Subject: Take-out robot for our 160 to 320 t catalogue page

We sell automation to small and mid-sized moulding shops, and our customers keep asking for a robot that lifts the part and the sprue out separately. Please design a five-axis servo take-out robot with a product arm and a runner arm, for moulding machines of 160 to 320 t. We expect to sell 300 a year.

The product hand carries 10 kg, tool and part together, with the centre of mass up to 100 mm off its face. It picks parts upright and lays them face down. The runner hand takes 1 kg. Both hands must reach 650 mm below the mounting face. We need 1.3 m of travel across the machine and 550 mm along it for each arm.

With the part 450 mm below the mounting face, the mould may stand open for us for 2.5 s at most. A whole cycle, with the conveyor 1 m out, should take no more than 6.5 s.

It bolts to the top of the fixed platen with six M16 bolts: two rows 300 mm apart, three bolts in each at 55 mm pitch. Roofs are low, so keep it under 2.1 m above the platen with the arms up, and under 2.6 m across the machine, moving parts included. It must weigh less than 350 kg.

Customers have single-phase 220 V on a 20 A circuit and air at 0.5 to 0.6 MPa. The machine interface is EUROMAP 67. If power or air fails, no arm or part may drop. The robot works in a fenced cell, warm and slightly oily.

This is a mid-priced product: buyers compare prices, but they stay with a robot that runs for years.

We have a general machine shop with welding, sheet metal and assembly, and the usual outside suppliers for castings, forgings, extrusions, plastics, gears, coatings and electronics.

# The design

**What the cycle asks of the axes**

I take x across the machine, y along it and z up from the mounting face. I set the travels at 1,500 mm across, 650 mm along for each arm and 900 mm down, so that nobody has to work against the end stops.

The mould-open limit sets the lift. I allow 0.7 s down, 0.3 s to the part, 0.2 s to grip, 0.3 s to strip and 0.7 s up, 2.2 s in all. An eased move of 680 mm in 0.7 s peaks at 6 × 0.68 / 0.7² = 8.3 m/s². The drop to the conveyor, 500 mm in 0.5 s, peaks at 12 m/s². The traverse covers 1,000 mm in 1.2 s, which means 1.25 m/s and 4.2 m/s².

**Standing tall or folding up**

A telescopic arm would stand some 450 mm lower, but it needs a second set of rails and a second belt on the part that accelerates hardest. A single-stage arm needs a rail for 900 mm of stroke plus 139 mm over its two guide blocks. I use 1,120 mm rails, and the robot stands 1,875 mm high. The roof allows 2.1 m, so both arms are single-stage. The rails move with the arms and the blocks stay on the carriages.

The same sum across the machine allows a plain fixed beam, 2,075 mm long.

**A beam that is twisted more than bent**

The arms hang up to 1,076 mm to one side of the beam. With estimated masses that is about 0.75 kN m of twist at rest, and 1.1 kN m while the loaded arm brakes its drop. An open channel loses at once: slit lengthwise, a box tube is about 200 times softer in torsion. I take a steel box of 203 by 102 by 7.9 mm, with a torsion constant of 1.88 × 10⁷ mm⁴. If the tube alone carried the twist over the 1,377 mm from the pedestal's nearer web to the far carriage position, it would turn 0.75 × 10⁶ × 1,377 / (79,000 × 1.88 × 10⁷) = 0.7 mrad, or 0.7 mm at the product arm.

In bending, a tube held only above the foot would sag another 0.8 mm under the 150 kg carriage and lean by almost 1 mrad. So the pedestal reaches out under the beam on two tapered side plates, and the carriage's middle never stands more than 304 mm past its support. The carriage at full travel pulls 150 × 9.81 × 1.307 = 1.9 kN m about the foot's edge, or 2 kN on each of the three far M16 bolts. The beam's weight and the sideways overhang add to this, still far below the bolts' preload, about 80 kN in class 8.8.

The pedestal is laser-cut plate, welded onto a sawn foot. At 300 a year that spares a large casting pattern, and only its seats need milling. Tube isn't straight enough for rails, so flats are welded along it and milled to height. Two size 20 rails lie 156 mm apart. The twist puts up to 1,100 / 0.156 / 2 = 3.5 kN on each loaded block, and weight adds 0.4 kN, well inside a size 20 block's dynamic rating of about 17.7 kN.

**Light above the rails**

Two 6063 extrusions of 45 by 84 mm carry both arm carriages on shared size 15 rails. With 40 kg at the outer end they sag about 0.3 mm past the saddle. The same section in steel would add about 42 kg. That takes the robot past 350 kg, and a carriage coasting at the traverse's limit of 1.3 m/s from 127 J to about 162 J, more than the 136 J shock absorber at each end can take. Saddle, decks and uprights are milled aluminium plate. The arms are extrusions too, 100 by 76 mm and 55 by 50 mm, with 5 mm walls thickened to 8 mm under the rails. Tubes and switch leads run down inside them.

**Driving five axes**

A ball screw is the obvious rival for the traverse. With 20 mm lead it must turn at 3,750 rpm, and a 20 mm screw of this length whips at about 700. A toothed belt has no such limit. It is fixed at both ends of the beam and loops round a pulley on the carriage. The idlers are 60 mm, the least that the belt's back allows.

- Traverse: 750 W, 5:1, 26 teeth. It gives 0.9 × 2.39 × 5 × 2π / 0.130 = 520 N rated and twice that at peak. It needs 150 × 4.2 = 630 N while accelerating.
- Lifts: 750 W, 5:1, 30 teeth, 450 N rated and 900 N peak. The loaded product arm, about 26 kg, needs 26 × (9.8 + 12) = 570 N at worst.
- Crosswise: 400 W, 7:1, 44 teeth, 229 N rated. Stripping the part, 70 mm in 0.3 s, asks 40 × 4.7 = 190 N of the product unit.

Each lift motor has a 3.8 N m brake, which holds 3.8 × 5 / 0.0239 = 800 N against 255 N of loaded arm. The horizontal axes have none.

**The wrist**

The part is only ever upright or face down, so an air cylinder between two stops does the job without a sixth servo. In the lift, 10 kg at 129 mm from the pivot asks 10 × 18.1 × 0.129 = 23 N m. A 50 mm bore at 0.5 MPa pushes 982 N on a 29 mm lever, 28 N m. A 40 mm bore would give 18 and fail. Shock absorbers take the blow at each end, and stop screws set the plate square.

**Where the electrics ride**

A box on the pedestal would send every motor lead and air tube through the traverse chain. I put it on the carriage, mostly behind the beam, where it also balances the arms a little. Only mains, interface, stop circuit, pendant, earth and air cross that chain. One loom then runs through a chain to each arm carriage, and a second chain takes the hand's tubes and leads up to the arm. The three sockets differ in shell size, so no plug fits the wrong one.

Motors, reducers, toothed pulleys, belts, rails, chains, cylinders and control gear are bought, except for our own I/O board. Beam caps, cross cap, junction cover and guide cover are moulded ABS. The hood is vacuum-formed, since one large cover a robot doesn't repay an injection mould. Trays, chain brackets and the other outer covers are bent sheet.

**Building and reaching it again**

The pedestal and beam are welded, milled and painted, then dowelled together, with one dowel in a slot so that two distant holes needn't agree. The saddle with its frame, reducer and belt idlers runs onto the rails, then the belt, the traverse chain and the crosswise drives go in. Each arm is built with its carriage on a bench and slides on from the free end, runner first. End tie, crosswise belts and tray, covers, the arms' chains and the control box with the traverse motor follow. For service, the traverse motor's stool lifts out through the box floor, and a new belt is then drawn through the slot of the bridge below. That bridge carries both traverse idlers and lifts off upward, but only once the box floor is out.

**Against the brief**

- Payload: met on paper. The wrist has 28 N m for 23 at the lowest air pressure, which is not much to spare. The gripper closes with 105 N a finger on the runner's 1 kg, which asks 18 N in the lift, so a friction of 0.09 holds it.
- Reach: met. The product hand's centre goes 743 mm below the mounting face and the runner's jaw tips 730 mm, for 650 mm asked.
- Travel: met, 1,500 mm and 650 mm for 1,300 and 550.
- Mould open 2.2 s of 2.5 and cycle 5.8 s of 6.5: the drives allow both; to be tested.
- Platen bolts: met, six 17 mm holes in two rows 300 mm apart, at 55 mm pitch.
- Height 1,875 mm: met, under 2,100. Across the machine: met at about 2,320 mm of 2,600, with the cable chain's bow past the beam's end at full travel.
- Mass: met, 310 kg against 350.
- Supply: met, 3.1 kVA or 14 A on the 20 A circuit.
- EUROMAP 67: provided for; to be tested on a machine.
- Nothing drops: brakes hold the arms, closed-centre valves and a check valve lock the air in wrist and gripper; to be tested. For a part held by suction it is missed, since the ejectors stop when the air fails. Before the robot is released for lifting parts by suction, every suction tool must also hold its part with clamps that springs close and air opens, their weight counted in the 10 kg; the model that follows has none yet.
- Years of running in warm, oily air: the idlers' bearings are sealed; the lives of guides and belts and the heat in the control box have yet to be worked out, then tested.
- Price: not costed.

Two weak spots stay open. The arms share rails and their strokes overlap, so the controller must keep them apart, with just one small bumper between the carriages. At its 1.5 m/s limit the 40 kg product unit alone brings 45 J, more than the 32 J of even an end buffer, so a larger buffer must go in there before release. And the traverse shock absorber has just 9 J in hand, so nothing heavy may be added to the carriage later. Its 150 kg is an estimate: it must be weighed with both loads, and above 160 kg it needs a larger absorber or a lower speed limit.

design.py (build123d, millimetres) builds the pieces and their assembly, and ends with product, the parts list, where each made piece names the folder of its shop programs. Its other words: bodies: what moves as one, the first standing still; joins: how the copies of a body hold; joints: a tree, each at 0 in the pose drawn; stops: copies that meet at the end of a range; loops: pins that close a linkage; couples: gears, screws, belts and cables; followers: pushed along until they touch; cables: drawn only; order: each copy with the way it comes from, and how far; show: about six seconds of the product at work; stands: false if it is held, hung or bolted down; mounted: what a wall, door or bench holds; edge: stands at a table's edge; yearly: how many are made in a year; spec: the ratings, loads, sizes and flows of such a product; drives: what moves each axis; tools: tool points with their payload. Part 1 of 5:

FILE: design.py
"""Five-axis servo take-out robot with a product arm and a runner arm, for moulding machines of 160 to 320 t.

x runs along the traverse, the arms overhang toward +y, and z = 0 is the face that lies on the platen.
"""
import functools
import math
from collections import defaultdict, namedtuple
from contextlib import contextmanager

from build123d import *

# ---------------------------------------------------------------- Strokes
TRAVERSE_RANGE = (-1500, 0)
PRODUCT_CROSS_RANGE, RUNNER_CROSS_RANGE = (-585, 65), (0, 650)
LIFT_RANGE, WRIST_RANGE, JAW_RANGE = (-900, 0), (0, 90), (0, 8)

# ---------------------------------------------------------------- Stock and fits
PLATE, THIN_PLATE, FLAT_BAR = 15.88, 12.7, 6.35
SHEET, COVER_SHEET, BEND_R, THICK_SHEET, THICK_BEND_R = 2.28, 1.52, 2.5, 4.76, 5
ABS_WALL, ABS_R, DRAFT = 2.5, 14, 1
LEAD_IN, PILOT_PLAY, SLIP, BEND_PLAY = 0.5, 0.06, 0.02, 0.3
PRESS, PIN_PRESS, BEARING_PRESS = 0.03, 0.04, 0.01  # interference of dowels and bushes, of the idlers' ground pins, and of bearing rings
DOWEL_SLOT_L, DOWEL_SLOT_W = 10, 8 + SLIP  # along and across the line of two dowels of 8 that stand far apart

# ---------------------------------------------------------------- Catalogue sizes of bought parts
Thread = namedtuple("Thread", "pitch clear sunk cap button key")
THREADS = {3: Thread(0.5, 3.4, 6.5, 5.5, 5.7, 2.5), 4: Thread(0.7, 4.5, 8, 7, 7.6, 3), 5: Thread(0.8, 5.5, 9.5, 8.5, 9.5, 4),
           6: Thread(1, 6.6, 11, 10, 10.5, 5), 8: Thread(1.25, 9, 14, 13, 14, 6)}
CLINCH, CLINCH_SHANK, CLINCH_H = {4: (5.4, 7.9), 5: (6.4, 8.7)}, 0.9, 2  # self-clinching nuts: shank and body
WASHER, THIN_NUT = (5.3, 10, 1), (6, 10, 3)  # ISO 7089 M5, ISO 4035 M6
Guide = namedtuple("Guide", "length w h waist grip screw top block_w block_l steel_l gap holes")
GUIDE_20 = Guide(1940, 20, 17.5, (7, 13, 2.5), 9, "Cap screw M5x20", 30, 44, 77.5, 50.5, 4.6, (36, 32))  # HGR20 rail, HGH20CA block
GUIDE_15 = Guide(1120, 15, 12.5, (5.5, 10, 1.8), 7.2, "Cap screw M4x14", 24, 34, 57, 39.8, 4.5, (26, 26))  # EGR15U rail, EGH15CA block
CROSS_GUIDE = GUIDE_15._replace(length=1170)
RAIL_PITCH, BLOCK_PLAY = 60, 0.04
SEAT_DEPTH, SEAT_W, SEAT_R = 1.5, 16, 6  # the milled bed of a size 15 rail, whose one wall is its datum
Flange = namedtuple("Flange", "square pilot circle thick shaft shaft_l key screw")
FLANGE_80 = Flange(80, 70, 90, 8, 19, 35, 6, "Cap screw M5x20")  # 750 W servo flange
FLANGE_60 = Flange(60, 50, 70, 6.5, 14, 30, 5, "Cap screw M4x16")  # 400 W servo flange
Motor = namedtuple("Motor", "name flange length power_at")
LIFT_MOTOR = Motor("Lift motor", FLANGE_80, 198, 85)
TRAVERSE_MOTOR = Motor("Traverse motor", FLANGE_80, 150, 70)
CROSS_MOTOR = Motor("Cross motor", FLANGE_60, 98, 35)
PLUG, ENCODER_CAP, MOTOR_SEAM = (24, 14, 28), 34, 0.8
Reducer = namedtuple("Reducer", "name flange length ratio nose circle shaft shaft_l key pulley_at")
REDUCER_80 = Reducer("Reducer 80", FLANGE_80, 45, 5, ((70, 33), (48, 50)), 90, 20, 89, 6, 73)
REDUCER_60 = Reducer("Reducer 60", FLANGE_60, 58, 7, ((40, 4),), 52, 14, 32, 5, 22)
BELT_PITCH, BELT_BACK, TOOTH_H, TOOTH_ROOT, TOOTH_TIP, PITCH_LINE = 5, 1.5, 1.2, 3.6, 2.5, 0.61  # AT5 belt
RIB_W, RIB_H = 1.3, 1.3  # ribs that stand between the teeth of a clamped belt
Pulley = namedtuple("Pulley", "name teeth belt reducer")
TRAVERSE_PULLEY = Pulley("Traverse pulley", 26, 32, REDUCER_80)
CROSS_PULLEY = Pulley("Cross pulley", 44, 16, REDUCER_60)
LIFT_PULLEY = Pulley("Lift pulley", 30, 25, REDUCER_80)
PULLEY_RIM, PULLEY_CHEEK, BELT_PLAY = 2, 2, 0.4
BEARING_BORE, BEARING_D, BEARING_W, INNER_RING_D = 12, 24, 6, 15.8  # 6901-2RS
BEARING_SLIP, SLEEVE = 0.015, (12.2, 15)  # a standing inner ring slides on its pin (g6); bore and outside of the sleeve between two
CLIP_GROOVE, CLIP_D, CLIP_T, FORK_CLIP = 8, 16, 1, (6, 12, 0.7)  # DIN 6799
CHAIN_PITCH, CHAIN_H, CHAIN_PLATE, CHAIN_PLAY, CHAIN_PIN, CHAIN_BAR, CHAIN_HORN = 40, 38, 2.5, 0.3, 12, 3, 27
CHAIN_BASE, CHAIN_END, CHAIN_SCREW = 20, 50, 32  # an end bracket's face, length and screws, from its pin
CHAIN_BEND, CHAIN_GAPS = 44, (1.5, 8)  # degrees that one link turns on the next; from the pins to the outer and the inner bar
SWITCH, SWITCH_HOLES, SWITCH_GAP = (34, 18, 18), (28, 10.5), 3  # rectangular proximity switch, 18 mm series
BUMPER, BUFFER, STUD_L, STEM_L = (22, 15), (25, 30), 8, 55
LIFT_BUFFER = (30, 30)
Shock = namedtuple("Shock", "names d pitch length across collar stroke rod bore button nose", defaults=[0])
WRIST_SHOCK = Shock(("Shock absorber", "Shock plunger"), 8, 1, 28, 10, 3, 5, 2.8, 5, (2.8, 0))
TRAVERSE_SHOCK = Shock(("Traverse shock", "Traverse shock plunger"), 25, 1.5, 78, 30, 8, 25, 8, 18, (22, 7))
LIFT_SHOCK = Shock(("Lift shock", "Lift shock plunger"), 20, 1.5, 51, 24, 6, 15, 6, 14, (16, 6), 16)
Socket = namedtuple("Socket", "name d flange screws at")  # three shells, so that no plug fits another's socket
MAINS_SOCKET = Socket("Socket", 20, 30, 22, (-21, 24))
MACHINE_SOCKET = Socket("Machine socket", 28, 38, 30, (-20, 60))
PENDANT_SOCKET = Socket("Pendant socket", 24, 34, 26, (21, 25))
SOCKETS, SOCKET_BACK = (MAINS_SOCKET, MACHINE_SOCKET, PENDANT_SOCKET), 16
LUG_T, LUG_BARREL, LOCK_WASHER_T = 0.8, (9, 19), 0.6  # DIN 46234 ring terminal, DIN 6798 serrated washer


def outside_r(pulley):
    return pulley.teeth * BELT_PITCH / (2 * math.pi) - PITCH_LINE


# ---------------------------------------------------------------- Pedestal and beam
FOOT_L, FOOT_W, FOOT_T = 350, 184.15, 19.05
FOOT_HOLE_D, FOOT_HOLE_X, FOOT_HOLE_Y = 17, 150, 55  # six M16 bolts into the platen
BEAM_TOP, BEAM_X, BEAM_W, BEAM_H, BEAM_WALL, BEAM_R = 471, (-1770, 305), 203.2, 101.6, 7.94, 16
BEAM_Z, BEAM_MID, BEAM_SIDE = BEAM_TOP - BEAM_H, BEAM_TOP - BEAM_H / 2, -BEAM_W / 2
PAD_STOCK = 9.525  # flats are welded along the tube, thick enough to mill its bow and twist out of them
RAIL_PAD, RAIL_SHOULDER, SOLE_PAD, TOP_SEAT = (25.4, 4), (5, 2.5), (38.1, 5), (56, 2.5)  # widths and finished heights or depth
SIDE_T, SIDE_Y, TOP_T, TOP_X, TOP_W = 7.94, 88, 12.7, (-1178, 82), 184
SOLE_Z, TOP_EYES = BEAM_Z - SOLE_PAD[1], (-1100, -730, -330, -40)  # the pedestal hangs from these for coating
TOP_Z = SOLE_Z + TOP_SEAT[1] - TOP_T
SIDE_H, WEB_W = TOP_Z - FOOT_T, 2 * (SIDE_Y - SIDE_T)
SIDE_OUTLINE = [(172, 0), (78, SIDE_H), (-1174, SIDE_H), (-1150, 275, 20), (-196, 67, 22), (-174, 0)]
SIDE_EYE_D, SIDE_EYE_X, SIDE_EYE_Z = 42, (-350, -742), 296
WEB_X, WEB_VENT_D, WEB_SNIPE, RIB_X, OUTRIGGER_RIB_H = (-105, 20), 40, 10, (-560, -900), 110
BEAM_SCREW_X, BEAM_SCREW_Y, BEAM_DOWEL_X = (55, -140, -330, -480, -680, -830, -1000, -1130), 58, (-230, -1065)
BEAM_DOWEL_RELIEF = 14  # the tube's wall clears the second dowel, behind the sole pad's slot
BEAM_EYES = [(x, y) for x in (BEAM_X[0] + 25, BEAM_X[1] - 25) for y in (-56, 56)]  # under the caps: the beam hangs from them for coating
TRAVERSE_RAIL_X, TRAVERSE_RAIL_Y, TRAVERSE_RAIL_Z = -1698, 78, BEAM_TOP + RAIL_PAD[1]
Cap = namedtuple("Cap", "w h top bottom scoop panel")
CAP_PLAY, CAP_EDGE_R, CAP_SCOOP, CAP_PANEL_DEPTH = 1.1, 10, (50, 12), 2
BEAM_CAP = Cap(BEAM_W + 2 * (CAP_PLAY + ABS_WALL), BEAM_H + 2 * (CAP_PLAY + ABS_WALL), 147, 115, 130, (120, 44))
BEAM_CAP_LAP, BEAM_CAP_SCREW, BEAM_CAP_NOTCH = 50, 36, (44, 72)

# ---------------------------------------------------------------- Traverse belt
TRAVERSE_BELT_Y, TRAVERSE_BELT_Z = -18.5, 512.5  # high enough for its rollers to pass over the rail
ANCHOR_X, ANCHOR_L, ANCHOR_W, ANCHOR_H, ANCHOR_WALL, ANCHOR_CHEEK, ANCHOR_FOOT = (-1730, 265), 54, 44.45, 66.675, 15, 10, 26
ANCHOR_GRIP, ANCHOR_SCREWS, TENSION_TRAVEL = 50, (30, 44), 8
ANCHOR_BOLTS, ANCHOR_DOWELS, ANCHOR_LOCK_Z, TRAVERSE_STOP = (20, (22, 38)), (13, 30), 8, (9, 523)
ANCHOR_CLAMP_H, ANCHOR_CLAMP_UP, BELT_CHANNEL = 53.975, -2, (0.2, BELT_BACK + RIB_H)  # the clamps' channel for the belt: play and depth
JACK_STOP, JACK_STOP_Y, JACK_STOP_SCREWS, JACK_Z = (19.05, 44, 25.4), 2, 24, 10
FLAG, FLAG_SCREWS, LIMIT_FLAG_X = (40, 12.7, 12.7), (-12, 12), (-1669, -109)
ZONE_STRIP_X, ZONE_STRIP_SCREWS = (-1690, -840), (-405, -135, 135, 405)  # under its switch while the arms are clear of the machine
TRAVERSE_SWITCHES = {"traverse outside": -44, "traverse limit": 44}  # both lanes pass beside the anchors

# ---------------------------------------------------------------- Chain tray, junction and air unit on the beam
TRAY_X, TRAY_TOP, TRAY_W, TRAY_BACK, TRAY_LIP = (-1718, -765), 349.5, 133.6, 105.5, 11
TRAY_WINDOW, TRAY_SCREW_X, TRAY_SCREW_Z = ((-1615, -1511), 14, 35), (-1623, -1243, -863), 438
JUNCTION, JUNCTION_X, JUNCTION_Z, JUNCTION_SCREW_X, JUNCTION_SCREW_Z = (208, 130, 97.5), -846, 352.5, (-908, -772), 362
JUNCTION_Y = BEAM_SIDE - TRAY_W - ABS_WALL - 0.3 + JUNCTION[1] / 2
JUNCTION_CHAIN_GATE, JUNCTION_PLUG_GATE, JUNCTION_PANEL, TRAY_EAR = (42, 40), (92, 78), (76, 54, 5), (20, 21)
BULKHEAD_X, BULKHEAD_Y, BULKHEAD_W, BULKHEAD_H, BULKHEAD_FOOT, BULKHEAD_T = -762, -171, 84, 82, 42, 3.04
FRAME_EARTH_AT, BULKHEAD_EARTH_X, STRAP_EARTH_AT, BEAM_EARTH_AT = (-875, -220), -34, (-790, -118), (-735, 410)
HOSE_PLACE, GROMMET_D = (21, 62), 14
GUTTER_X, GUTTER_Z, GUTTER, GUTTER_SCREW_X, GUTTER_SCREW_Z = (-680, -170), 391, (22, 49, 15), (-490, -283), 427
AIR_UNIT_AT, AIR_UNIT, AIR_UNIT_SCREWS, AIR_UNIT_BRACKET = (187, -150, 377), (53, 53, 60), (50, 51), 2.5

# ---------------------------------------------------------------- Traverse carriage; x from its middle
CARRIAGE_X = 18
SADDLE_Z, SADDLE_T, SADDLE_Y, SADDLE_NOTCH = TRAVERSE_RAIL_Z + GUIDE_20.top, 37, (-120, 240), ((-88, 94), 205)
SADDLE_BLOCK_X, SADDLE_KEEL, SADDLE_SCREW_Y, SADDLE_DOWEL_Y = 122.5, 3, (-110, -40, 40, 130, 220), (-78, 175)
SADDLE_WINDOW, SADDLE_POCKET, SADDLE_CHANNEL, POCKET_R = ((-84, 84), (-97, -15)), ((-95, 95), (120, 188), 19), (-25, -13), 10
ROLLER_D, ROLLER_L, ROLLER_BORE, PIN_SHANK, PIN_COLLAR, PIN_TIP = 60, 32, 20, 15, (15.5, 4), 3.2  # 60 is the least for the back of an AT5 belt
BRIDGE_Z, BRIDGE_T, BRIDGE_W, BRIDGE_Y, BRIDGE_STEP = TRAVERSE_BELT_Z + ROLLER_L / 2 + PIN_COLLAR[1], 19, 160, (-119, 13), (-94, -19)
BRIDGE_SLOT, BRIDGE_SCREWS, BRIDGE_DOWELS = (-96, -14), ((128, -108), (76, 2)), (60, -110)
TRAVERSE_PULLEY_Y, STOOL_Z, STOOL_R, STOOL_EARS, STOOL_SCREWS = -66, BRIDGE_Z + BRIDGE_T, 8, (104, 10), (91, (-22, 32))
SADDLE_ROOF, STOOL_H = BRIDGE_Z - SADDLE_Z, TRAVERSE_BELT_Z + REDUCER_80.pulley_at - STOOL_Z
PROFILE_X, PROFILE_Y, PROFILE_W, PROFILE_H, PROFILE_Z = 125.5, (-410, 1200), 45, 84, SADDLE_Z + SADDLE_T
FRAME_HALF, PROFILE_IN, PROFILE_MID, PROFILE_TOP = PROFILE_X + PROFILE_W / 2, PROFILE_X - PROFILE_W / 2, PROFILE_Z + PROFILE_H / 2, PROFILE_Z + PROFILE_H
T_SLOT_Z, T_SLOT_MOUTH, T_SLOT_ROOM = 24, (6, 2.5), (11, 4.5)
PROFILE_FLOOR, PROFILE_WALL, PROFILE_PORT_Z, PROFILE_WEB = 12, 8, 14, 13
CROSS_RAIL_Y = PROFILE_Y[1] - CROSS_GUIDE.length
CROSS_STOPS, CROSS_STOP_Z, CROSS_STOP_GAP = {"product": (66.5, PROFILE_Y[1]), "runner": (55, 109)}, 617, 3  # x and y of the buffers' roots
STOP_POST, STOP_POST_SCREWS, STOP_LUG, STOP_LUG_SCREWS = (25.4, 50.8, 87), (21, 41), (25.4, 38.1, 44), (13, 9)
CROSS_BELT_X, CROSS_DRIVE_Y, RETURN_Y = 91, {"product": -240, "runner": -345}, 1163
BRACKET_L, BRACKET_H, BRACKET_WEB, BRACKET_LEG, BRACKET_SCREW_Z = 108, 60.325, 10, (14, 24), 14
RETURN_BEARINGS, RETURN_RECESS, RETURN_BLOCK, RETURN_T, RETURN_SCREWS, RETURN_GAP = 17, 48, (-14, 29, 34.925), 31.75, (22, 6.5), 8
TIE, TIE_R, TIE_WINDOW = (292, 19.05, 80), 12, (26, 54, 7)
CROSS_CAP, CROSS_CAP_SCREW_X = Cap(298, 86, 105, 82, 210, (170, 30)), 100
END_COVER_Y, END_COVER_SIDE, END_COVER_FOOT, END_COVER_SCREWS = -414.1, 17, 34, (24, 20)
CROSS_TRAY_Y, CROSS_TRAY_X, CROSS_TRAY_SECTION = (-405, 1190), 110, ((333, 0), (343, 48), (343, 83))
CROSS_TRAY_SCREW_Y, CROSS_SWITCH_Y = (-350, -160, 300, 580, 860, 1140), (250, 985)
POST_SQUARE, SWITCH_POST_H, SWITCH_POST_SCREWS = 19.05, 87, 10
SIDE_COVER_X, SIDE_COVER_Y, SIDE_COVER_Z, SIDE_COVER_SCREWS = 163, (-407, 15), (600, 728), ((-350, -195, -40), 614)
TRAY_EARTH_AT, SIDE_EARTH_AT = (250, -330), (-330, 660)

# ---------------------------------------------------------------- Control box; x from the carriage's middle
BOX_W, BOX_Y, BOX_R, BOX_T, BOX_TOP, BOX_SEAM = 320, (-418, 18), 20, 1.9, 893, 0.2
BOX_L, BOX_MID, FLOOR_TOP = BOX_Y[1] - BOX_Y[0], sum(BOX_Y) / 2, PROFILE_TOP + SHEET
LOUVRE, LOUVRE_X, LOUVRE_Z, LOUVRE_ROWS, LOUVRE_PITCH = (96, 7), 78, 665, 9, 19.5
GAUGE_Y, GAUGE_Z, GAUGE, GAUGE_BEZEL = (-20, -119), (783, 845), 30, (36, 20)
LAMP_AT, LAMP_HOLE, LAMP_D, PORT_AT, USB_AT, USB = (-19, 683), 22.3, 30, (-119, 682), (-69, 644), (22, 9)  # 22 mm pilot device
BOX_SCREW_Z, BOX_SCREW_X, BOX_SCREW_Y, FLOOR_RIM = 644, 108, (-222, -377), 26
FLOOR_SCREW_Y, FLOOR_CORNER, EARTH_AT, WALL_EARTH_AT = (-108, -5), 24, (22, -130), (-170, 700)
MOTOR_WAY, FLOOR_WAYS, ENTRY_R = (106, 92), {"Supply entry": ((-34, 4), (-212, -119)), "Motor lead entry": ((-88, 88), (-314, -271))}, 8
BOX_LOOM_WAY, FAN_AT, FAN, FAN_SCREWS = ((-312, -232), (664, 716)), (-45, 690), (60, 25), 50
GRILLE_SLOTS, GRILLE_SLOT_W, GRILLE_PITCH = (28, 46, 54, 56, 54, 46, 28), 5, 8
GUSSET_LEG, GUSSET_T, HOOD_SCREW_INSET, HOOD_SEAT = 45, THICK_SHEET, 16, 10
HOOD_T, HOOD_SKIRT, HOOD_TOP, HOOD_INSET, HOOD_R, HOOD_TROUGH, HOOD_SCOOP_D = 2.3, 11, 975, (31, 40), 12, (170, 10), 15
DRIVE_UNIT, DRIVE_UNIT_Y, DRIVE_SHELF, DRIVE_FEET = (224, 90, 230), -363, (48, 745, 825), (6, 60)
DIN_RAIL, DIN_RAIL_AT, DIN_SCREWS = (35, 150, 7.5), (93, -157), 126  # EN 60715 top-hat rail
DIN_GEAR = {"Breaker": (-212, (82, 36, 68)), "Power supply": (-173.5, (90, 40, 96)), "Safety relay": (-142, (100, 22.5, 110)),
            "Contactor": (-107.5, (78, 45, 82))}
FILTER_AT, FILTER, RESISTOR_AT, RESISTOR = (0, -243), (50, 45, 28), (80, -36), (40, 66, 20)
VALVES_AT, VALVES, VALVE_COUNT = (-82, -52), (56, 84, 90), 7
BOARD_AT, BOARD, STANDOFF_L = (-92, -193), (100, 150, 1.6), 10
BOARD_HOLES = [(-45, -70), (45, -70), (-34, 0), (34, 0), (-45, 70), (45, 70)]
SENSORS = (*TRAVERSE_SWITCHES, "product cross", "runner cross", "product zone", "product home", "runner home", "gauge 1", "gauge 2", "gauge 3", "gauge 4")
BOARD_PLUGS = {**{name: (-44, 12 * k - 60) for k, name in enumerate(SENSORS)}, "product hand": (-30, 69), "runner hand": (-16, 69), "machine": (18, 68),
               "safety": (44, 46), "valves": (44, -16), "lamp": (44, 14), "fan": (44, -42), "supply": (43, -56), "bus": (22, -69)}

# ---------------------------------------------------------------- Arm carriages; x from the traverse carriage's middle, y from the arm's
CROSS_RAIL_Z = PROFILE_TOP - SEAT_DEPTH
DECK_Z, DECK_HALF = CROSS_RAIL_Z + GUIDE_15.top, 152
DECK_TOP, LIFT_Z = DECK_Z + PLATE, 719
Unit = namedtuple("Unit", "name x y w d z side belt_x drive_y rail_y deck tab notch blocks jaw_y lane")
PRODUCT = Unit("product", -6, 1011, 100, 76, (356, 1845), 1, -28, 124.5, 19, (-65, 181), (201.1, (-118.5, -13.5)), ((-72, 60), 52.5), (-36, 64), -27, 244)
RUNNER = Unit("runner", -9.5, 260, 55, 50, (412, 1866), -1, -9.5, -101.5, 0, (-218, 27), (209, (-23, 27)), ((-54, 74), -40), (-160, -5), -182, 302)
DECK_R, ROLLER_NOTCH, NOSE_NOTCH, ROLLER_SHIFT = 6, (-24, 16, 34), (33.5, 23), 3
UPRIGHT_Y, UPRIGHT_H, UPRIGHT_TAPER, UPRIGHT_BLOCK_Z, UPRIGHT_SCREWS = (-26, 41), 169, 3, (700, 782), (-17, 8, 34)
UPRIGHT_DOWELS = (-5, 22)
DRIVE_PLATE_W, DRIVE_PLATE_H, DRIVE_PLATE_SCREWS, DRIVE_PLATE_DOWELS, DRIVE_COVER_SCREWS = 106, 104, 84, 52, (30, 70)
STAND_NOSE, STAND_FOOT, STAND_HEEL, STAND_H, STAND_SCREWS, STAND_DOWELS = 14, 80, 36, 124, (42, 61), (30, 73)
BELT_BLOCK_X, BELT_BLOCK_L, BELT_JAW_T, BELT_JAW_SCREWS = (69.25, 101), 76.2, 12, (76, 40)
DRIVE_COVERS = {"product": (156, 32.5, 152), "runner": (152, 57.5, 174)}  # width, reach toward the arm, height
MOTOR_LEAD_GATE, COVER_LEAD_GATE, SWITCH_LEAD_GATE, LEAD_Z = ((-23, 23), 127), ((-8, 30), 46), ((13, 25), 22), 785
GUIDE_COVER, GUIDE_COVER_AT, GUIDE_COVER_SCREW_Z = (271, 100.6, 196), (-18.5, 40.7, 665.5), (690, 826)
GUIDE_COVER_ARM, GUIDE_COVER_DRIVE = ((-74, 50), 66), (14, 78, 140)
GUIDE_COVER_PANEL = (46, 34, 2)  # width, foot and depth; it runs out through the roof
HOME_POST_AT, HOME_FLAG_Z, DECK_EARTH_AT = (88, -27), 762, (142, 90)
POST_H, POST_FLANGE, POST_FOOT, POST_SCREWS, POST_WINDOW_H, POST_WINDOW_W = 304, (50, 18), 42, (10, 34), 36, {"product": 42, "runner": 32}
SPACER, SPACER_SCREWS, CHAIN_ARM_W, CHAIN_ARM_LEG = (50.8, 64, 25.4), 26, 44, 36

# ---------------------------------------------------------------- Arms; x and y from the arm's middle
ARM_WALL, ARM_PAD, ARM_R, ARM_PORT_BOSS, ARM_CAP_T, ARM_CAP_EAVE = 5, 8, 4, 12, 6.35, 19
ARM_PORTS = {"product": ((-42, -8), (42, -8)), "runner": ((0, -17), (0, 17))}
ARM_RAIL_Z, BACK_RAIL_X = 664, 38
WINDOW, WINDOW_R, WINDOW_RIM, WINDOW_X, WINDOW_Z, ARM_LOOM_AT = (66, 64), 10, 3, -1, (1168, 455), (9, 6)
TOOL_LOOM_EXIT, RUNNER_LOOM_ENTRY, LOOM_HOLE_D, TUBE_D, TUBE_PITCH, EARTH_WIRE_D = (13, 420), 1190, 25, 4, 4.6, 3.5
LIFT_BELT_L, LIFT_BELT_OFF, LIFT_BELT_TOP = 1390, 7, {"product": 1823, "runner": 1843}
CLAMP_W, CLAMP_COVER_W, CLAMP_GRIP, CLAMP_LUG, CLAMP_SCREWS, CLAMP_JACK = 47.625, 50.8, 55, (14, 19.05), (33, (14, 42)), 10
STOP_BLOCK, STOP_TIP, STOP_SCREWS, STOP_BUMPER, STOP_Z, STOP_X = (31.75, 44.45, 44), 30, (19, 20), 32, (640, 1794), 30
STRIKER, STRIKER_SCREWS, LIFT_SHOCK_AT, LIFT_STOP_GAP = ((6, 28, 60), (40, 62, 78)), (31, 50), (18, 14), 3  # the shock's x, and its way off the arm
SHOCK_HOLDER, SHOCK_HOLDER_WALL, SHOCK_HOLDER_SCREWS = (38.1, 44.45), 3.5, (17, 30)
SHOCK_HOLDER_RIM = LIFT_SHOCK.d / 2 + SHOCK_HOLDER_WALL
SHOCK_HOLDER_H = LIFT_SHOCK_AT[1] + SHOCK_HOLDER_RIM
Vane = namedtuple("Vane", "name z screws")
VANES = {"product": Vane("Cam strip", (900, 1360), (-200, 0, 200)), "runner": Vane("Home vane", (800, 860), (-18, 18))}
CAM_ANGLE, CAM_T, CAM_SCREW, CAM_SENSED = (19.05, 12.7), 1.5, 10.5, 7.5
PRODUCT_BRACKET_Z, PRODUCT_BRACKET, BRACKET_SLOT_Z, BRACKET_SLOT, PRODUCT_BRACKET_SCREW_Z = (1211, 1510), (79, 26, 16), (1266, 1281), (54, 6), (1230, 1360, 1490)
RUNNER_BRACKET_Z, RUNNER_BRACKET = (1261, 1461), (49, 22)

# ---------------------------------------------------------------- Wrist and gripper
HEAD_PLUG, HEAD_SHOULDER, HEAD_TONGUE, HEAD_SCREWS, HEAD_POCKET = (60, 28), (96, 72, 4), (66, (-34, 30), 22), (44, 370), (34, 24, 5.5)
CHEEK_TOP, CHEEK_X = PRODUCT.z[0] - HEAD_SHOULDER[2], (HEAD_TONGUE[0] + THIN_PLATE) / 2
HEAD_Z, CHEEK_R, CHEEK_SCREW_Y = CHEEK_TOP - HEAD_TONGUE[2], 11, (-22, 18)
CHEEK_TIE, CHEEK_TIE_Z, THROTTLE_HOLE_D, THROTTLE_HOLES = (9.525, 15.875), 209, 9, ((-2.5, 301), (-6.5, 233))
PIVOT_Y, PIVOT_Z, PIVOT_D, BUSH_D, CRANK, CRANK_PIN_D, EYE_W, EYE_R, SIDE_PLAY = 18, 157, 12, 16, (-30, -17), 8, 12, 8, 0.2
CYLINDER, CYLINDER_BORE, CYLINDER_STROKE, PISTON, ROD_D, FORK = (64, 90.5), 50, 50, (12, 14), 20, (24, 20, 28)  # CQ2 pattern, bore 50
CYLINDER_PIN_Z, CYLINDER_EYE, CYLINDER_GROOVES = 341, (22, 11, 28), 36  # the rear eye's width, radius and reach
CYLINDER_PORTS, CYLINDER_LEAD, HEAD_WAY_D = ((-7, -25), (7, -25)), (0, 23.5), 10
CYLINDER_SPAN = math.hypot(PIVOT_Y + CRANK[0], CYLINDER_PIN_Z - PIVOT_Z - CRANK[1])
ROD_TRAVEL = CYLINDER_SPAN - math.hypot(PIVOT_Y + CRANK[1], CYLINDER_PIN_Z - PIVOT_Z + CRANK[0])
FLIP_FACE, FLIP_H, FLIP_HUB, FLIP_SCREWS, CRANK_BUSH_D = 16, 50, 11.5, (40, 34), 10
SHOCK_ARM, SHOCK_TILT, SHOCK_FACET, WRIST_STOP_ARM = 38, 3, 29, 24  # from the pivot; each shock leans by half the swing that it damps
TOOL_PLATE, TOOL_PLATE_R, TOOL_PLATE_WAIST = (100, 85), 8, (44, 34, 5)
TOOL_HOLES, TOOL_DOWELS = (56, 64), 64  # four M6 and two 6 H7 for the tool
MANIFOLD, MANIFOLD_FOOT, MANIFOLD_AT, MANIFOLD_WAYS, MANIFOLD_PITCH, MANIFOLD_SCREWS = (25, 30, 152), (4, 112), (15, 272), 10, 15, (-9, 100)
MANIFOLD_INLETS, TUBE_FITTING = ((20, 5), (11, 10), (11, 0), (11, -10), (20, -5)), (8, 12)  # push-in fittings for 4 mm tube
GRIPPER, GRIPPER_TOP, GRIPPER_SCREWS, GRIPPER_HOLES = (34, 46, 160), 375, (28, 358), ((4, 55), (7, 85), (4, 125), (4, 138))
MOUNT_T, MOUNT_TAB = 12, 55
MOUNT_WAY_D, GRIPPER_PORTS, GRIPPER_LEAD = 22, ((0, -6), (0, 6)), (7, 0)
PINION_D, RACK = 10, (9, 4, 6)  # inside the gripper
FINGER, FINGER_GAP, JAW_Z, JAW_T, JAW_SCREWS, JAW_BITE = (8, 20, 20), 0.5, (170, 212), 6, (10, 204), 16
JAW_VEE, JAW_BLADES, JAW_BLADE = (-1.5, 3.3, 1.7), (-9, -1.8, 5.4), (1.2, 4.5)  # the V's tips, root and radius; each blade's width and foot

# ---------------------------------------------------------------- Cable chains
TRAVERSE_CHAIN_Y, TRAVERSE_CHAIN_PINS = -178, (-965, -140)
CROSS_CHAIN_TOP, CROSS_CHAIN_PINS = {"product": 712, "runner": 780}, {"product": (681, 1010), "runner": (579, 288)}
LIFT_CHAIN_PINS, PRODUCT_CHAIN_AT = {"product": (801, 1272), "runner": (825, 1313)}, (-1, -79.5)
LOOM_Z, LOOM_R, BOX_LOOM_Z, BOX_LOOM_Y = 692, 34, 690, {"product": -252, "runner": -294}

X, Y, Z = Vector(1, 0, 0), Vector(0, 1, 0), Vector(0, 0, 1)
CUT, DRILL_POINT = Mode.SUBTRACT, math.tan(math.radians(31))
Drilling = namedtuple("Drilling", "kind at way d depth through pitch")
HOLES = defaultdict(dict)  # each piece's holes, in its own coordinates; the fixings of the layout fill it


# ================================================================ Features
def about(size, middle=0):
    return middle - size / 2, middle + size / 2


def grid(a, b):
    return [(u, v) for u in about(a) for v in about(b)]


def square_on(circle):
    return grid(circle / math.sqrt(2), circle / math.sqrt(2))


def rounded(corners, closed=True):
    """For each corner (a, b) or (a, b, radius): where its arc starts, its middle and its end; the bare point if it is sharp."""
    points, out = [Vector(*c[:2]) for c in corners], []
    for i, (corner, p) in enumerate(zip(corners, points)):
        if len(corner) < 3 or not corner[2]:
            out.append([p])
            continue
        back, on = (points[i - 1] - p).normalized(), (points[(i + 1) % len(points)] - p).normalized()
        half = math.acos(back.dot(on)) / 2
        leg, rise = corner[2] / math.tan(half), corner[2] / math.sin(half) - corner[2]
        out.append([p + back * leg, p + (back + on).normalized() * rise, p + on * leg])
    return out


def outline(corners, *windows):
    """A face with straight sides and rounded corners."""
    def wire(corners):
        turns, edges = rounded(corners), []
        for turn, following in zip(turns, turns[1:] + turns[:1]):
            if len(turn) == 3:
                edges.append(Edge.make_three_point_arc(*turn))
            if (following[0] - turn[-1]).length > 1e-6:
                edges.append(Edge.make_line(turn[-1], following[0]))
        return Wire(edges)
    face = Face(wire(corners), [wire(w) for w in windows])
    return face if face.normal_at().Z > 0 else -face


def frame(a, b, r=0):
    return [(a[0], b[0], r), (a[1], b[0], r), (a[1], b[1], r), (a[0], b[1], r)]


def rect(a, b, r=0):
    return outline(frame(sorted(a), sorted(b), r))


def disc(d, a=0, b=0):
    return Face(Wire.make_circle(d / 2, Plane((a, b, 0))))


def slot(length, width, a=0, b=0):
    return rect(about(length, a), about(width, b), min(length, width) / 2)


def folded(points, t, r=BEND_R):
    """The section of a bent sheet: the metal lies to the left of the line through the points."""
    p = [Vector(*q) for q in points]
    normals = [Z.cross((b - a).normalized()) for a, b in zip(p, p[1:])]
    near, far = [points[0]], [tuple(p[0] + normals[0] * t)[:2]]
    for q, m, n in zip(p[1:], normals, normals[1:]):
        left, shifted = m.cross(n).Z > 0, q + (m + n) * (t / (1 + m.dot(n)))
        near.append((q.X, q.Y, r + t if left else r))
        far.append((shifted.X, shifted.Y, r if left else r + t))
    return outline(near + [points[-1], tuple(p[-1] + normals[-1] * t)[:2]] + far[::-1])


def pad(axis, sections, span, mode=Mode.ADD):
    """Sketches the sections across an axis (x: y and z; y: x and z; z: x and y) and extrudes them over the span."""
    lo, hi = sorted(span)
    plane = {"x": Plane.YZ.offset(lo), "y": Plane.XZ.offset(-hi), "z": Plane.XY.offset(lo)}[axis]
    with BuildSketch(plane) as sketch:
        add(sections)
    extrude(sketch.sketch, amount=hi - lo, dir=plane.z_dir, mode=mode)


def pocket(axis, sections, span):
    pad(axis, sections, span, CUT)


def block(x, y, z, mode=Mode.ADD):
    pad("z", rect(x, y), z, mode)


def turned(corners, mode=Mode.ADD):
    """Revolves a half section (radius, z) about the z axis."""
    with BuildSketch(Plane.XZ) as sketch:
        add(outline(corners))
    revolve(sketch.sketch, Axis.Z, mode=mode)


def tapered(low, high, z, mode=Mode.ADD):
    """Lofts between two sections that lie at the two heights."""
    loft([Pos(0, 0, z[0]) * low, Pos(0, 0, z[1]) * high], ruled=True, mode=mode)


def in_order(edges):
    return sorted(edges, key=lambda edge: [round(c, 1) for c in edge @ 0.5])


def drill_depth(hole):
    """How deep the tap drill goes at full diameter in a blind hole."""
    return hole.depth + 2 * hole.pitch


def holes(name, bought=False):
    """Cuts the clearance holes, counterbores, threads and seats that the piece's fixings call for."""
    cutters = []
    for hole in HOLES[name].values():
        r, over = hole.d / 2, 0.1 * hole.through
        section = [(0, -over), (r, -over), (r, hole.depth + over), (0, hole.depth + over)]
        if hole.kind == "seat":
            section[3] = (0, hole.depth + (over or r * DRILL_POINT))
            section[1:2] = [(r + LEAD_IN, -over), (r + LEAD_IN, 0), (r, LEAD_IN)][not over:]
        elif hole.kind == "tap" and not hole.through and not bought:
            core, deep = r - hole.pitch / 2, drill_depth(hole)
            section[3:] = [(core, hole.depth), (core, deep), (0, deep + core * DRILL_POINT)]
        cutters.append(Plane(hole.at, z_dir=hole.way) * Solid.revolve(Plane.XZ * outline(section), 360, Axis.Z))
    if cutters:
        add(cutters, mode=CUT)


def rail_seat(middle, start, length):
    """The bed of a size 15 rail, for a sketch whose second direction runs along it; the rail is pushed against the first wall."""
    datum = middle - GUIDE_15.w / 2
    return rect((datum, datum + SEAT_W), (start - SEAT_R, start + length + SEAT_R), SEAT_R)


def dowel_slot(a, b, x, y, span):
    """A slot of a by b with a lead-in from below. Its dowel clocks the piece, which the other dowel locates."""
    pocket("z", slot(a, b, x, y), span)
    tapered(slot(a + 2 * LEAD_IN, b + 2 * LEAD_IN, x, y), slot(a, b, x, y), (span[0], span[0] + LEAD_IN), CUT)


def belt_ribs(first, count, across):
    """Ribs at the belt's pitch, for a sketch whose first direction runs along the belt."""
    return [rect(about(RIB_W, first + k * BELT_PITCH), across) for k in range(count)]


# ================================================================ Pedestal and beam
def make_foot():
    with BuildPart() as foot:
        block(about(FOOT_L), about(FOOT_W), (0, FOOT_T))
        holes("Foot")
    return foot.part


def make_pedestal_side():
    with BuildPart() as side:
        pad("y", outline(SIDE_OUTLINE), about(SIDE_T))
        pocket("y", [disc(SIDE_EYE_D, x, SIDE_EYE_Z) for x in SIDE_EYE_X], about(SIDE_T))
    return side.part


def cross_plate(height):
    """A plate between the pedestal's sides; its corners are sniped to clear the weld beads."""
    y, s = WEB_W / 2, WEB_SNIPE
    return outline([(s - y, 0), (y - s, 0), (y, -s), (y, s - height), (y - s, -height), (s - y, -height), (-y, s - height), (-y, -s)])


def make_pedestal_web():
    with BuildPart() as web:
        pad("x", cross_plate(SIDE_H), about(SIDE_T))
        pocket("x", disc(WEB_VENT_D, 0, -2 * WEB_VENT_D), about(SIDE_T))
    return web.part


def make_pedestal_rib():
    with BuildPart() as rib:
        pad("x", cross_plate(OUTRIGGER_RIB_H), about(SIDE_T))
    return rib.part


def make_top_plate():
    with BuildPart() as plate:
        pad("z", rect(TOP_X, about(TOP_W), 5), (0, TOP_T))
        pocket("z", [rect(TOP_X, about(TOP_SEAT[0], y)) for y in about(2 * BEAM_SCREW_Y)], (TOP_T - TOP_SEAT[1], TOP_T))
        holes("Top plate")
    return plate.part


def make_beam():
    with BuildPart() as beam:
        outer = frame(about(BEAM_W), about(BEAM_H), BEAM_R)
        inner = frame(about(BEAM_W - 2 * BEAM_WALL), about(BEAM_H - 2 * BEAM_WALL), BEAM_R - BEAM_WALL)
        pad("x", outline(outer, inner), BEAM_X)
        holes("Beam")
    return beam.part


def make_rail_pad():
    """Origin: on the tube, under the rail's middle; the datum shoulder stands toward -y."""
    (width, seat), (shoulder, rise), datum = RAIL_PAD, RAIL_SHOULDER, -GUIDE_20.w / 2
    with BuildPart() as bed:
        block(about(GUIDE_20.length), (datum - shoulder, datum - shoulder + width), (0, seat))
        block(about(GUIDE_20.length), (datum - shoulder, datum), (seat, seat + rise))
        holes("Rail pad")
    return bed.part


def make_sole_pad():
    with BuildPart() as sole:
        block(TOP_X, about(SOLE_PAD[0]), (-SOLE_PAD[1], 0))
        dowel_slot(DOWEL_SLOT_L, DOWEL_SLOT_W, BEAM_DOWEL_X[1], 0, (-SOLE_PAD[1], 0))
        holes("Sole pad")
    return sole.part


def cap_body(cap, inset):
    """A cap's skin, or with an inset the room in it: mouth at z = 0, top toward +y, the end leaning back below."""
    lean = math.atan2(cap.top - cap.bottom, cap.h)
    end = Plane((0, 0, (cap.top + cap.bottom) / 2), x_dir=X, z_dir=(0, -math.sin(lean), math.cos(lean))).offset(-inset)
    reach, shrink = cap.top + 10, (cap.top + 10) * math.tan(math.radians(DRAFT))
    with BuildPart() as body:
        mouth, tip = (rect(about(cap.w - 2 * i), about(cap.h - 2 * i), ABS_R - i) for i in (inset, inset + shrink))
        tapered(mouth, tip, (0, reach))
        split(bisect_by=end, keep=Keep.BOTTOM)
        fillet(body.faces().sort_by(Axis.Z)[-1].edges(), CAP_EDGE_R - inset)
        run, deep = CAP_SCOOP
        for way, length in ((1, cap.top), (-1, cap.bottom)):  # a scoop above and below leaves a horn at each side
            def across(depth):
                floor, half = cap.h / 2 - depth - inset, cap.scoop / 2 - deep + inset / 2
                return outline([(-half, way * floor, 6 + inset), (half, way * floor, 6 + inset), (half + 3 * deep, way * (floor + 2 * deep)), (-half - 3 * deep, way * (floor + 2 * deep))])
            tapered(across(-1), across(deep * (run + 20) / run), (length - run, length + 20), CUT)
        (w, h), grow = cap.panel, inset * math.tan(math.radians(22.5))
        floor, rim = (rect(about(w + 2 * flare), about(h + 2 * flare), 5 + flare) for flare in (grow, grow + 2 * CAP_PANEL_DEPTH))
        loft([end.offset(-CAP_PANEL_DEPTH) * floor, end.offset(CAP_PANEL_DEPTH) * rim], ruled=True, mode=CUT)
        fillet(in_order(body.edges(Select.LAST).filter_by(end)), 1.5)
    return body.part


def make_beam_cap():
    with BuildPart() as cap:
        add(cap_body(BEAM_CAP, 0))
        add(cap_body(BEAM_CAP, ABS_WALL), mode=CUT)
        deep, half = BEAM_CAP_NOTCH[0], BEAM_CAP_NOTCH[1] / 2
        notch = outline([(-half - 2, -1), (half + 2, -1), (half, deep, 6), (-half, deep, 6)])  # round the belt anchor
        pocket("y", notch, (BEAM_CAP.h / 2 - 2 * ABS_WALL, BEAM_CAP.h))
        holes("Beam cap")
    return cap.part


def make_cross_cap():
    with BuildPart() as cap:
        add(cap_body(CROSS_CAP, 0))
        add(cap_body(CROSS_CAP, ABS_WALL), mode=CUT)
        holes("Cross cap")
    return cap.part


def make_belt_anchor():
    """Origin: on the beam, in the plane of the belt's tooth roots. Two cheeks stiffen the ribbed wall, and the inner one carries the buffer."""
    belt_z = TRAVERSE_BELT_Z - BEAM_TOP
    with BuildPart() as anchor:
        block(about(ANCHOR_L), (RIB_H, ANCHOR_W), (0, ANCHOR_H))
        pocket("z", rect(about(ANCHOR_L - 2 * ANCHOR_CHEEK), (RIB_H + ANCHOR_WALL, 2 * ANCHOR_W), 7), (ANCHOR_FOOT, ANCHOR_H))
        pad("y", belt_ribs(BELT_PITCH - ANCHOR_GRIP / 2, ANCHOR_GRIP // BELT_PITCH - 1, about(TRAVERSE_PULLEY.belt, belt_z)), (0, RIB_H))
        holes("Belt anchor")
    return anchor.part


def make_anchor_clamp():
    with BuildPart() as clamp:
        block(about(ANCHOR_L), (BELT_CHANNEL[1] - PLATE, BELT_CHANNEL[1]), about(ANCHOR_CLAMP_H))
        block(about(ANCHOR_L), (0, BELT_CHANNEL[1]), about(TRAVERSE_PULLEY.belt + BELT_CHANNEL[0], -ANCHOR_CLAMP_UP), CUT)
        holes("Anchor clamp")
    return clamp.part


def make_jack_stop():
    with BuildPart() as stop:
        block(about(JACK_STOP[0]), about(JACK_STOP[1]), (0, JACK_STOP[2]))
        holes("Jack stop")
    return stop.part


def make_flag():
    with BuildPart() as flag:
        block(about(FLAG[0]), about(FLAG[1]), (0, FLAG[2]))
        holes("Flag")
    return flag.part


def make_zone_strip():
    with BuildPart() as strip:
        block(about(ZONE_STRIP_X[1] - ZONE_STRIP_X[0]), about(FLAG[1]), (0, FLAG[2]))
        holes("Zone strip")
    return strip.part


def make_beam_tray():
    """Origin: on the beam's side, level with the floor that the chain lies on."""
    with BuildPart() as tray:
        pad("x", folded([(-TRAY_W, TRAY_LIP), (-TRAY_W, -SHEET), (0, -SHEET), (0, TRAY_BACK)], SHEET), TRAY_X)
        ears = [rect(about(TRAY_EAR[0], min(x, TRAY_X[1] - TRAY_EAR[0] / 2)), (TRAY_LIP, TRAY_EAR[1])) for x in JUNCTION_SCREW_X]
        pad("y", ears, (-TRAY_W, SHEET - TRAY_W))
        span, out, up = TRAY_WINDOW
        block(span, (-out, 0), (-SHEET, up), CUT)
        holes("Beam tray")
    return tray.part


def make_bulkhead():
    with BuildPart() as bulkhead:
        pad("y", folded([(-BULKHEAD_FOOT, 0), (0, 0), (0, BULKHEAD_H)], BULKHEAD_T, BULKHEAD_T), about(BULKHEAD_W))
        pocket("x", [disc(socket.d + 0.5, *socket.at) for socket in SOCKETS] + [disc(GROMMET_D, *HOSE_PLACE)], (-BULKHEAD_T, 0))
        holes("Bulkhead")
    return bulkhead.part


def make_gutter():
    out, back, lip = GUTTER
    with BuildPart() as gutter:
        pad("x", folded([(-out, lip), (-out, 0), (0, 0), (0, back)], COVER_SHEET), GUTTER_X)
        holes("Gutter")
    return gutter.part


def tub_body(size, panel, inset):
    """A moulded cover's skin, or with an inset the room in it: open at z = 0, with a sunk panel in the end toward -x."""
    (length, width, height), (across, foot, deep), slope = size, panel, math.tan(math.radians(DRAFT))
    with BuildPart() as body:
        rim, roof = (rect(about(length - 2 * i), about(width - 2 * i), ABS_R - i) for i in (inset, inset + (height - inset) * slope))
        tapered(rim, roof, (0, height - inset))
        fillet(body.faces().sort_by(Axis.Z)[-1].edges(), CAP_EDGE_R - inset)
        levels = foot - inset, height + 1
        low, high = (rect((-length, deep + grow - length / 2), about(across + 2 * grow), deep + grow) for z in levels for grow in [inset + z * slope])
        tapered(low, high, levels, CUT)
    return body.part


def gate(x, y, height, r=0):
    """A notch in a moulded cover, open at the rim, with draft all round."""
    lean = height * math.tan(math.radians(DRAFT))
    with BuildPart() as notch:
        tapered(rect((x[0] - lean, x[1] + lean), (y[0] - lean, y[1] + lean), r), rect(x, y, r), (-1, height))
        fillet(notch.faces().sort_by(Axis.Z)[-1].edges(), ABS_WALL)
    return notch.part


def make_junction_cover():
    length, width, _ = JUNCTION
    with BuildPart() as cover:
        add(tub_body(JUNCTION, JUNCTION_PANEL, 0))
        add(tub_body(JUNCTION, JUNCTION_PANEL, ABS_WALL), mode=CUT)
        add(gate((-length, ABS_R + 1 - length / 2), (-width, JUNCTION_CHAIN_GATE[0]), JUNCTION_CHAIN_GATE[1]), mode=CUT)
        add(gate((length / 2 - ABS_R, length), about(JUNCTION_PLUG_GATE[0]), JUNCTION_PLUG_GATE[1]), mode=CUT)
        holes("Junction cover")
    return cover.part


# ================================================================ Traverse carriage
def make_saddle():
    """The blocks of the rail toward +y are pushed against the keel; the window opens the belt's loop from above."""
    (left, right), back = SADDLE_NOTCH
    with BuildPart() as saddle:
        corners = [(-FRAME_HALF, SADDLE_Y[0], 3), (FRAME_HALF, SADDLE_Y[0], 3), (FRAME_HALF, SADDLE_Y[1], 3), (right, SADDLE_Y[1], 3),
                   (right, back, POCKET_R), (left, back, POCKET_R), (left, SADDLE_Y[1], 3), (-FRAME_HALF, SADDLE_Y[1], 3)]
        pad("z", outline(corners), (0, SADDLE_T))
        block(about(2 * FRAME_HALF), (SADDLE_CHANNEL[1], TRAVERSE_RAIL_Y - GUIDE_20.block_w / 2), (-SADDLE_KEEL, 0))
        pocket("z", rect(*SADDLE_WINDOW, POCKET_R), (0, SADDLE_T))
        pocket("z", rect(*SADDLE_POCKET[:2], POCKET_R), (0, SADDLE_POCKET[2]))
        block(about(2 * FRAME_HALF), SADDLE_CHANNEL, (0, SADDLE_ROOF), CUT)
        holes("Saddle")
    return saddle.part


def make_roller_bridge():
    """It closes the saddle's window and carries both rollers. The reducer's nose slides in the slot, through which the belt is drawn into its loop."""
    with BuildPart() as bridge:
        pad("z", rect(about(BRIDGE_W), BRIDGE_Y, 3), (PROFILE_Z - BRIDGE_Z, BRIDGE_T))
        pad("z", rect(about(BRIDGE_W), BRIDGE_STEP, 3), (0, PROFILE_Z - BRIDGE_Z))
        pocket("z", rect(about(REDUCER_80.nose[1][0] + PILOT_PLAY), BRIDGE_SLOT, POCKET_R), (0, BRIDGE_T))
        holes("Roller bridge")
    return bridge.part


def stool_screws():
    return [(x, y) for x in about(STOOL_SCREWS[0]) for y in STOOL_SCREWS[1]]


def make_stool():
    width = THREADS[5].clear
    with BuildPart() as stool:
        pad("z", rect(about(STOOL_EARS[0]), about(FLANGE_80.square), 3), (0, STOOL_EARS[1]))
        pad("z", rect(about(FLANGE_80.square), about(FLANGE_80.square), STOOL_R), (STOOL_EARS[1], STOOL_H))
        pocket("z", [slot(width, width + TENSION_TRAVEL, x, y) for x, y in stool_screws()], (0, STOOL_EARS[1]))
        holes("Stool")
    return stool.part

def pin_section(span):
    """Half section of an idler's pin; z = 0 is the face that it is pressed into, span the width over its two bearings."""
    shank, seat, collar, groove = (BEARING_BORE + PIN_PRESS) / 2, (BEARING_BORE - BEARING_SLIP) / 2, PIN_COLLAR[0] / 2, CLIP_GROOVE / 2
    clip, tip = PIN_COLLAR[1] + span, PIN_COLLAR[1] + span + PIN_TIP
    return [(0, -PIN_SHANK), (shank - LEAD_IN, -PIN_SHANK), (shank, LEAD_IN - PIN_SHANK), (shank, 0), (collar, 0), (collar, PIN_COLLAR[1]),
            (seat, PIN_COLLAR[1]), (seat, clip), (groove, clip), (groove, clip + CLIP_T + 0.1), (seat, clip + CLIP_T + 0.1),
            (seat, tip - LEAD_IN), (seat - LEAD_IN, tip), (0, tip)]


def make_roller_pin():
    with BuildPart() as pin:
        turned(pin_section(ROLLER_L))
    return pin.part


def make_return_pin():
    with BuildPart() as pin:
        turned(pin_section(RETURN_BEARINGS))
    return pin.part


def hub_section(span):
    """The bore of an idler, from z = span down to 0, with a bearing seat at each end."""
    seat, bore = (BEARING_D - BEARING_PRESS) / 2, ROLLER_BORE / 2
    return [(seat + LEAD_IN, span), (seat, span - LEAD_IN), (seat, span - BEARING_W), (bore, span - BEARING_W), (bore, BEARING_W),
            (seat, BEARING_W), (seat, LEAD_IN), (seat + LEAD_IN, 0)]


def make_roller():
    r = ROLLER_D / 2
    with BuildPart() as roller:
        turned([(r - LEAD_IN, 0), (r, LEAD_IN), (r, ROLLER_L - LEAD_IN), (r - LEAD_IN, ROLLER_L)] + hub_section(ROLLER_L))
    return roller.part


def pulley_width(pulley):
    return pulley.belt + 2 * (BELT_PLAY + PULLEY_CHEEK)


def make_return_pulley():
    """The recess in its outer face leaves room to slide the clip onto the pin."""
    r, width = round(outside_r(CROSS_PULLEY), 1), pulley_width(CROSS_PULLEY)
    with BuildPart() as pulley:
        turned([(r + PULLEY_RIM, 0), (r + PULLEY_RIM, PULLEY_CHEEK), (r, PULLEY_CHEEK), (r, width - PULLEY_CHEEK),
                (r + PULLEY_RIM, width - PULLEY_CHEEK), (r + PULLEY_RIM, width), (RETURN_RECESS / 2, width), (RETURN_RECESS / 2, RETURN_BEARINGS)]
               + hub_section(RETURN_BEARINGS))
    return pulley.part


def profile_section(side):
    """The crosswise extrusion across its length: outline, three chambers and two screw ports; side is where its T-slots face."""
    w, h, (mouth, lip), (room, deep) = PROFILE_W / 2, PROFILE_H / 2, T_SLOT_MOUTH, T_SLOT_ROOM
    slots = [corner for z in about(2 * T_SLOT_Z) for corner in [
        (w, z - mouth / 2), (w - lip, z - mouth / 2), (w - lip, z - room / 2), (w - lip - deep, z - room / 2),
        (w - lip - deep, z + room / 2), (w - lip, z + room / 2), (w - lip, z + mouth / 2), (w, z + mouth / 2)]]
    outer = [(-w, -h, 2), (w, -h, 2), *slots, (w, h, 2), (-w, h, 2)]
    inside, web, behind = PROFILE_WALL - w, PROFILE_WEB / 2, w - lip - deep - 4
    chambers = [frame((inside, behind), (PROFILE_FLOOR - h, -PROFILE_PORT_Z - web), 2), frame((inside, w - 6), about(2 * (PROFILE_PORT_Z - web)), 2),
                frame((inside, behind), (PROFILE_PORT_Z + web, h - PROFILE_WALL), 2)]
    core = 8 - THREADS[8].pitch
    ports = [frame(about(core), about(core, z), core / 2) for z in about(2 * PROFILE_PORT_Z)]
    return [[(side * c[0], *c[1:]) for c in ring] for ring in (outer, *chambers, *ports)]


def make_left_profile():
    with BuildPart() as profile:
        pad("y", outline(*profile_section(-1)), PROFILE_Y)
        pocket("z", rail_seat(0, CROSS_RAIL_Y, CROSS_GUIDE.length), (PROFILE_H / 2 - SEAT_DEPTH, PROFILE_H / 2))
        dowel_slot(DOWEL_SLOT_W, DOWEL_SLOT_L, 0, SADDLE_DOWEL_Y[1], (-PROFILE_H / 2, PROFILE_FLOOR - PROFILE_H / 2))
        holes("Left profile")
    return profile.part


def make_right_profile():
    with BuildPart() as profile:
        pad("y", outline(*profile_section(1)), PROFILE_Y)
        pocket("z", rail_seat(0, CROSS_RAIL_Y, CROSS_GUIDE.length), (PROFILE_H / 2 - SEAT_DEPTH, PROFILE_H / 2))
        dowel_slot(DOWEL_SLOT_W, DOWEL_SLOT_L, 0, SADDLE_DOWEL_Y[1], (-PROFILE_H / 2, PROFILE_FLOOR - PROFILE_H / 2))
        holes("Right profile")
    return profile.part


def make_drive_bracket():
    """Origin: on the reducer's face; the legs reach along +z to the profile."""
    half, (leg, reach) = BRACKET_L / 2, BRACKET_LEG
    top = BRACKET_WEB + reach
    with BuildPart() as bracket:
        pad("y", outline([(-half, 0), (half, 0), (half, top), (half - leg, top), (half - leg, BRACKET_WEB), (leg - half, BRACKET_WEB),
                          (leg - half, top), (-half, top)]), about(BRACKET_H))
        holes("Drive bracket")
    return bracket.part


def make_return_block():
    with BuildPart() as carrier:
        block(RETURN_BLOCK[:2], about(RETURN_BLOCK[2]), (-RETURN_T, 0))
        holes("Return block")
    return carrier.part


def make_end_tie():
    """The return pulleys move into its windows as their belts are tensioned."""
    width, height, r = TIE_WINDOW
    with BuildPart() as tie:
        pad("y", rect(about(TIE[0]), about(TIE[2]), TIE_R), (0, TIE[1]))
        pocket("y", [rect(about(width, x), about(height), r) for x in about(2 * CROSS_BELT_X)], (0, TIE[1]))
        holes("End tie")
    return tie.part


def make_stop_post():
    """Origin: on the saddle, in the face that carries the buffer."""
    with BuildPart() as post:
        block(about(STOP_POST[0]), (-STOP_POST[1], 0), (0, STOP_POST[2]))
        holes("Stop post")
    return post.part


def make_stop_lug():
    """Origin: under the deck, in the face that meets the buffer."""
    with BuildPart() as lug:
        block(about(STOP_LUG[0]), (-STOP_LUG[1], 0), (-STOP_LUG[2], 0))
        holes("Stop lug")
    return lug.part


def make_end_cover():
    """Origin: on its outer face, level with the profiles' undersides."""
    t, half = COVER_SHEET, FRAME_HALF + COVER_SHEET + 0.2
    with BuildPart() as cover:
        pad("x", folded([(0, PROFILE_H), (0, -t), (END_COVER_FOOT, -t)], t), about(2 * (half - t - BEND_R - 1)))
        pad("z", folded([(-half, END_COVER_SIDE), (-half, 0), (half, 0), (half, END_COVER_SIDE)], t), (BEND_R + 1, PROFILE_H))
        holes("End cover")
    return cover.part


def make_cross_tray():
    """Origin: on the carriage's middle, level with the floor that the chains lie on."""
    (x0, z0), (x1, z1), (x2, z2) = CROSS_TRAY_SECTION
    with BuildPart() as tray:
        pad("y", folded([(CROSS_TRAY_X, -SHEET), (x0, z0 - SHEET), (x1, z1), (x2, z2)], SHEET), CROSS_TRAY_Y)
        for span in ((SADDLE_Y[0] - 2, SADDLE_Y[1] + 2), (END_COVER_Y, END_COVER_Y + END_COVER_FOOT + 2)):
            block((0, FRAME_HALF + 3), span, (-SHEET, 0), CUT)
        holes("Cross tray")
    return tray.part


def make_side_cover():
    """Origin: on the carriage's middle, in the outer face of its end wall, level with its top."""
    t, zone = COVER_SHEET, COVER_SHEET + BEND_R + 1
    (knee, _), (out, slant), _ = CROSS_TRAY_SECTION
    length, skirt, floor = SIDE_COVER_Y[1] - SIDE_COVER_Y[0], SIDE_COVER_Z[0] - SIDE_COVER_Z[1], PROFILE_Z - SIDE_COVER_Z[1]
    with BuildPart() as cover:
        pad("y", folded([(out + t, skirt), (out + t, 0), (SIDE_COVER_X, 0)], t), (zone, length))
        pad("x", folded([(2 * zone, 0), (0, 0), (0, -2 * zone)], t), (SIDE_COVER_X, out + t - zone))
        pad("y", outline([(SIDE_COVER_X, -zone), (SIDE_COVER_X, floor), (knee, floor, 3), (out + t, floor + slant), (out + t, -zone)]), (0, t))
        block((out, out + t), (t + 0.2, zone), (skirt, -zone))
        holes("Side cover")
    return cover.part


def make_switch_post():
    with BuildPart() as post:
        block(about(POST_SQUARE), about(POST_SQUARE), (0, SWITCH_POST_H))
        holes("Switch post")
    return post.part


# ================================================================ Control box
def make_box_floor():
    """Origin: on the carriage's middle, on the profiles."""
    half, (front, back) = BOX_W / 2 - BOX_T, (BOX_Y[0] + BOX_T, BOX_Y[1] - BOX_T)
    zone = SHEET + BEND_R + 1
    with BuildPart() as floor:
        pad("z", rect(about(2 * (half - zone)), (front + zone, back - zone), BOX_R - BOX_T - zone), (0, SHEET))
        pad("y", folded([(-half, FLOOR_RIM), (-half, 0), (half, 0), (half, FLOOR_RIM)], SHEET), (front + FLOOR_CORNER, USB_AT[0] - USB[0]))
        pad("x", folded([(front, FLOOR_RIM), (front, 0), (back, 0), (back, FLOOR_RIM)], SHEET), about(2 * (half - FLOOR_CORNER)))
        ways = [*FLOOR_WAYS.values(), (about(MOTOR_WAY[0]), about(MOTOR_WAY[1], TRAVERSE_PULLEY_Y))]
        pocket("z", [rect(x, y, ENTRY_R) for x, y in ways], (0, SHEET))
        holes("Box floor")
    return floor.part
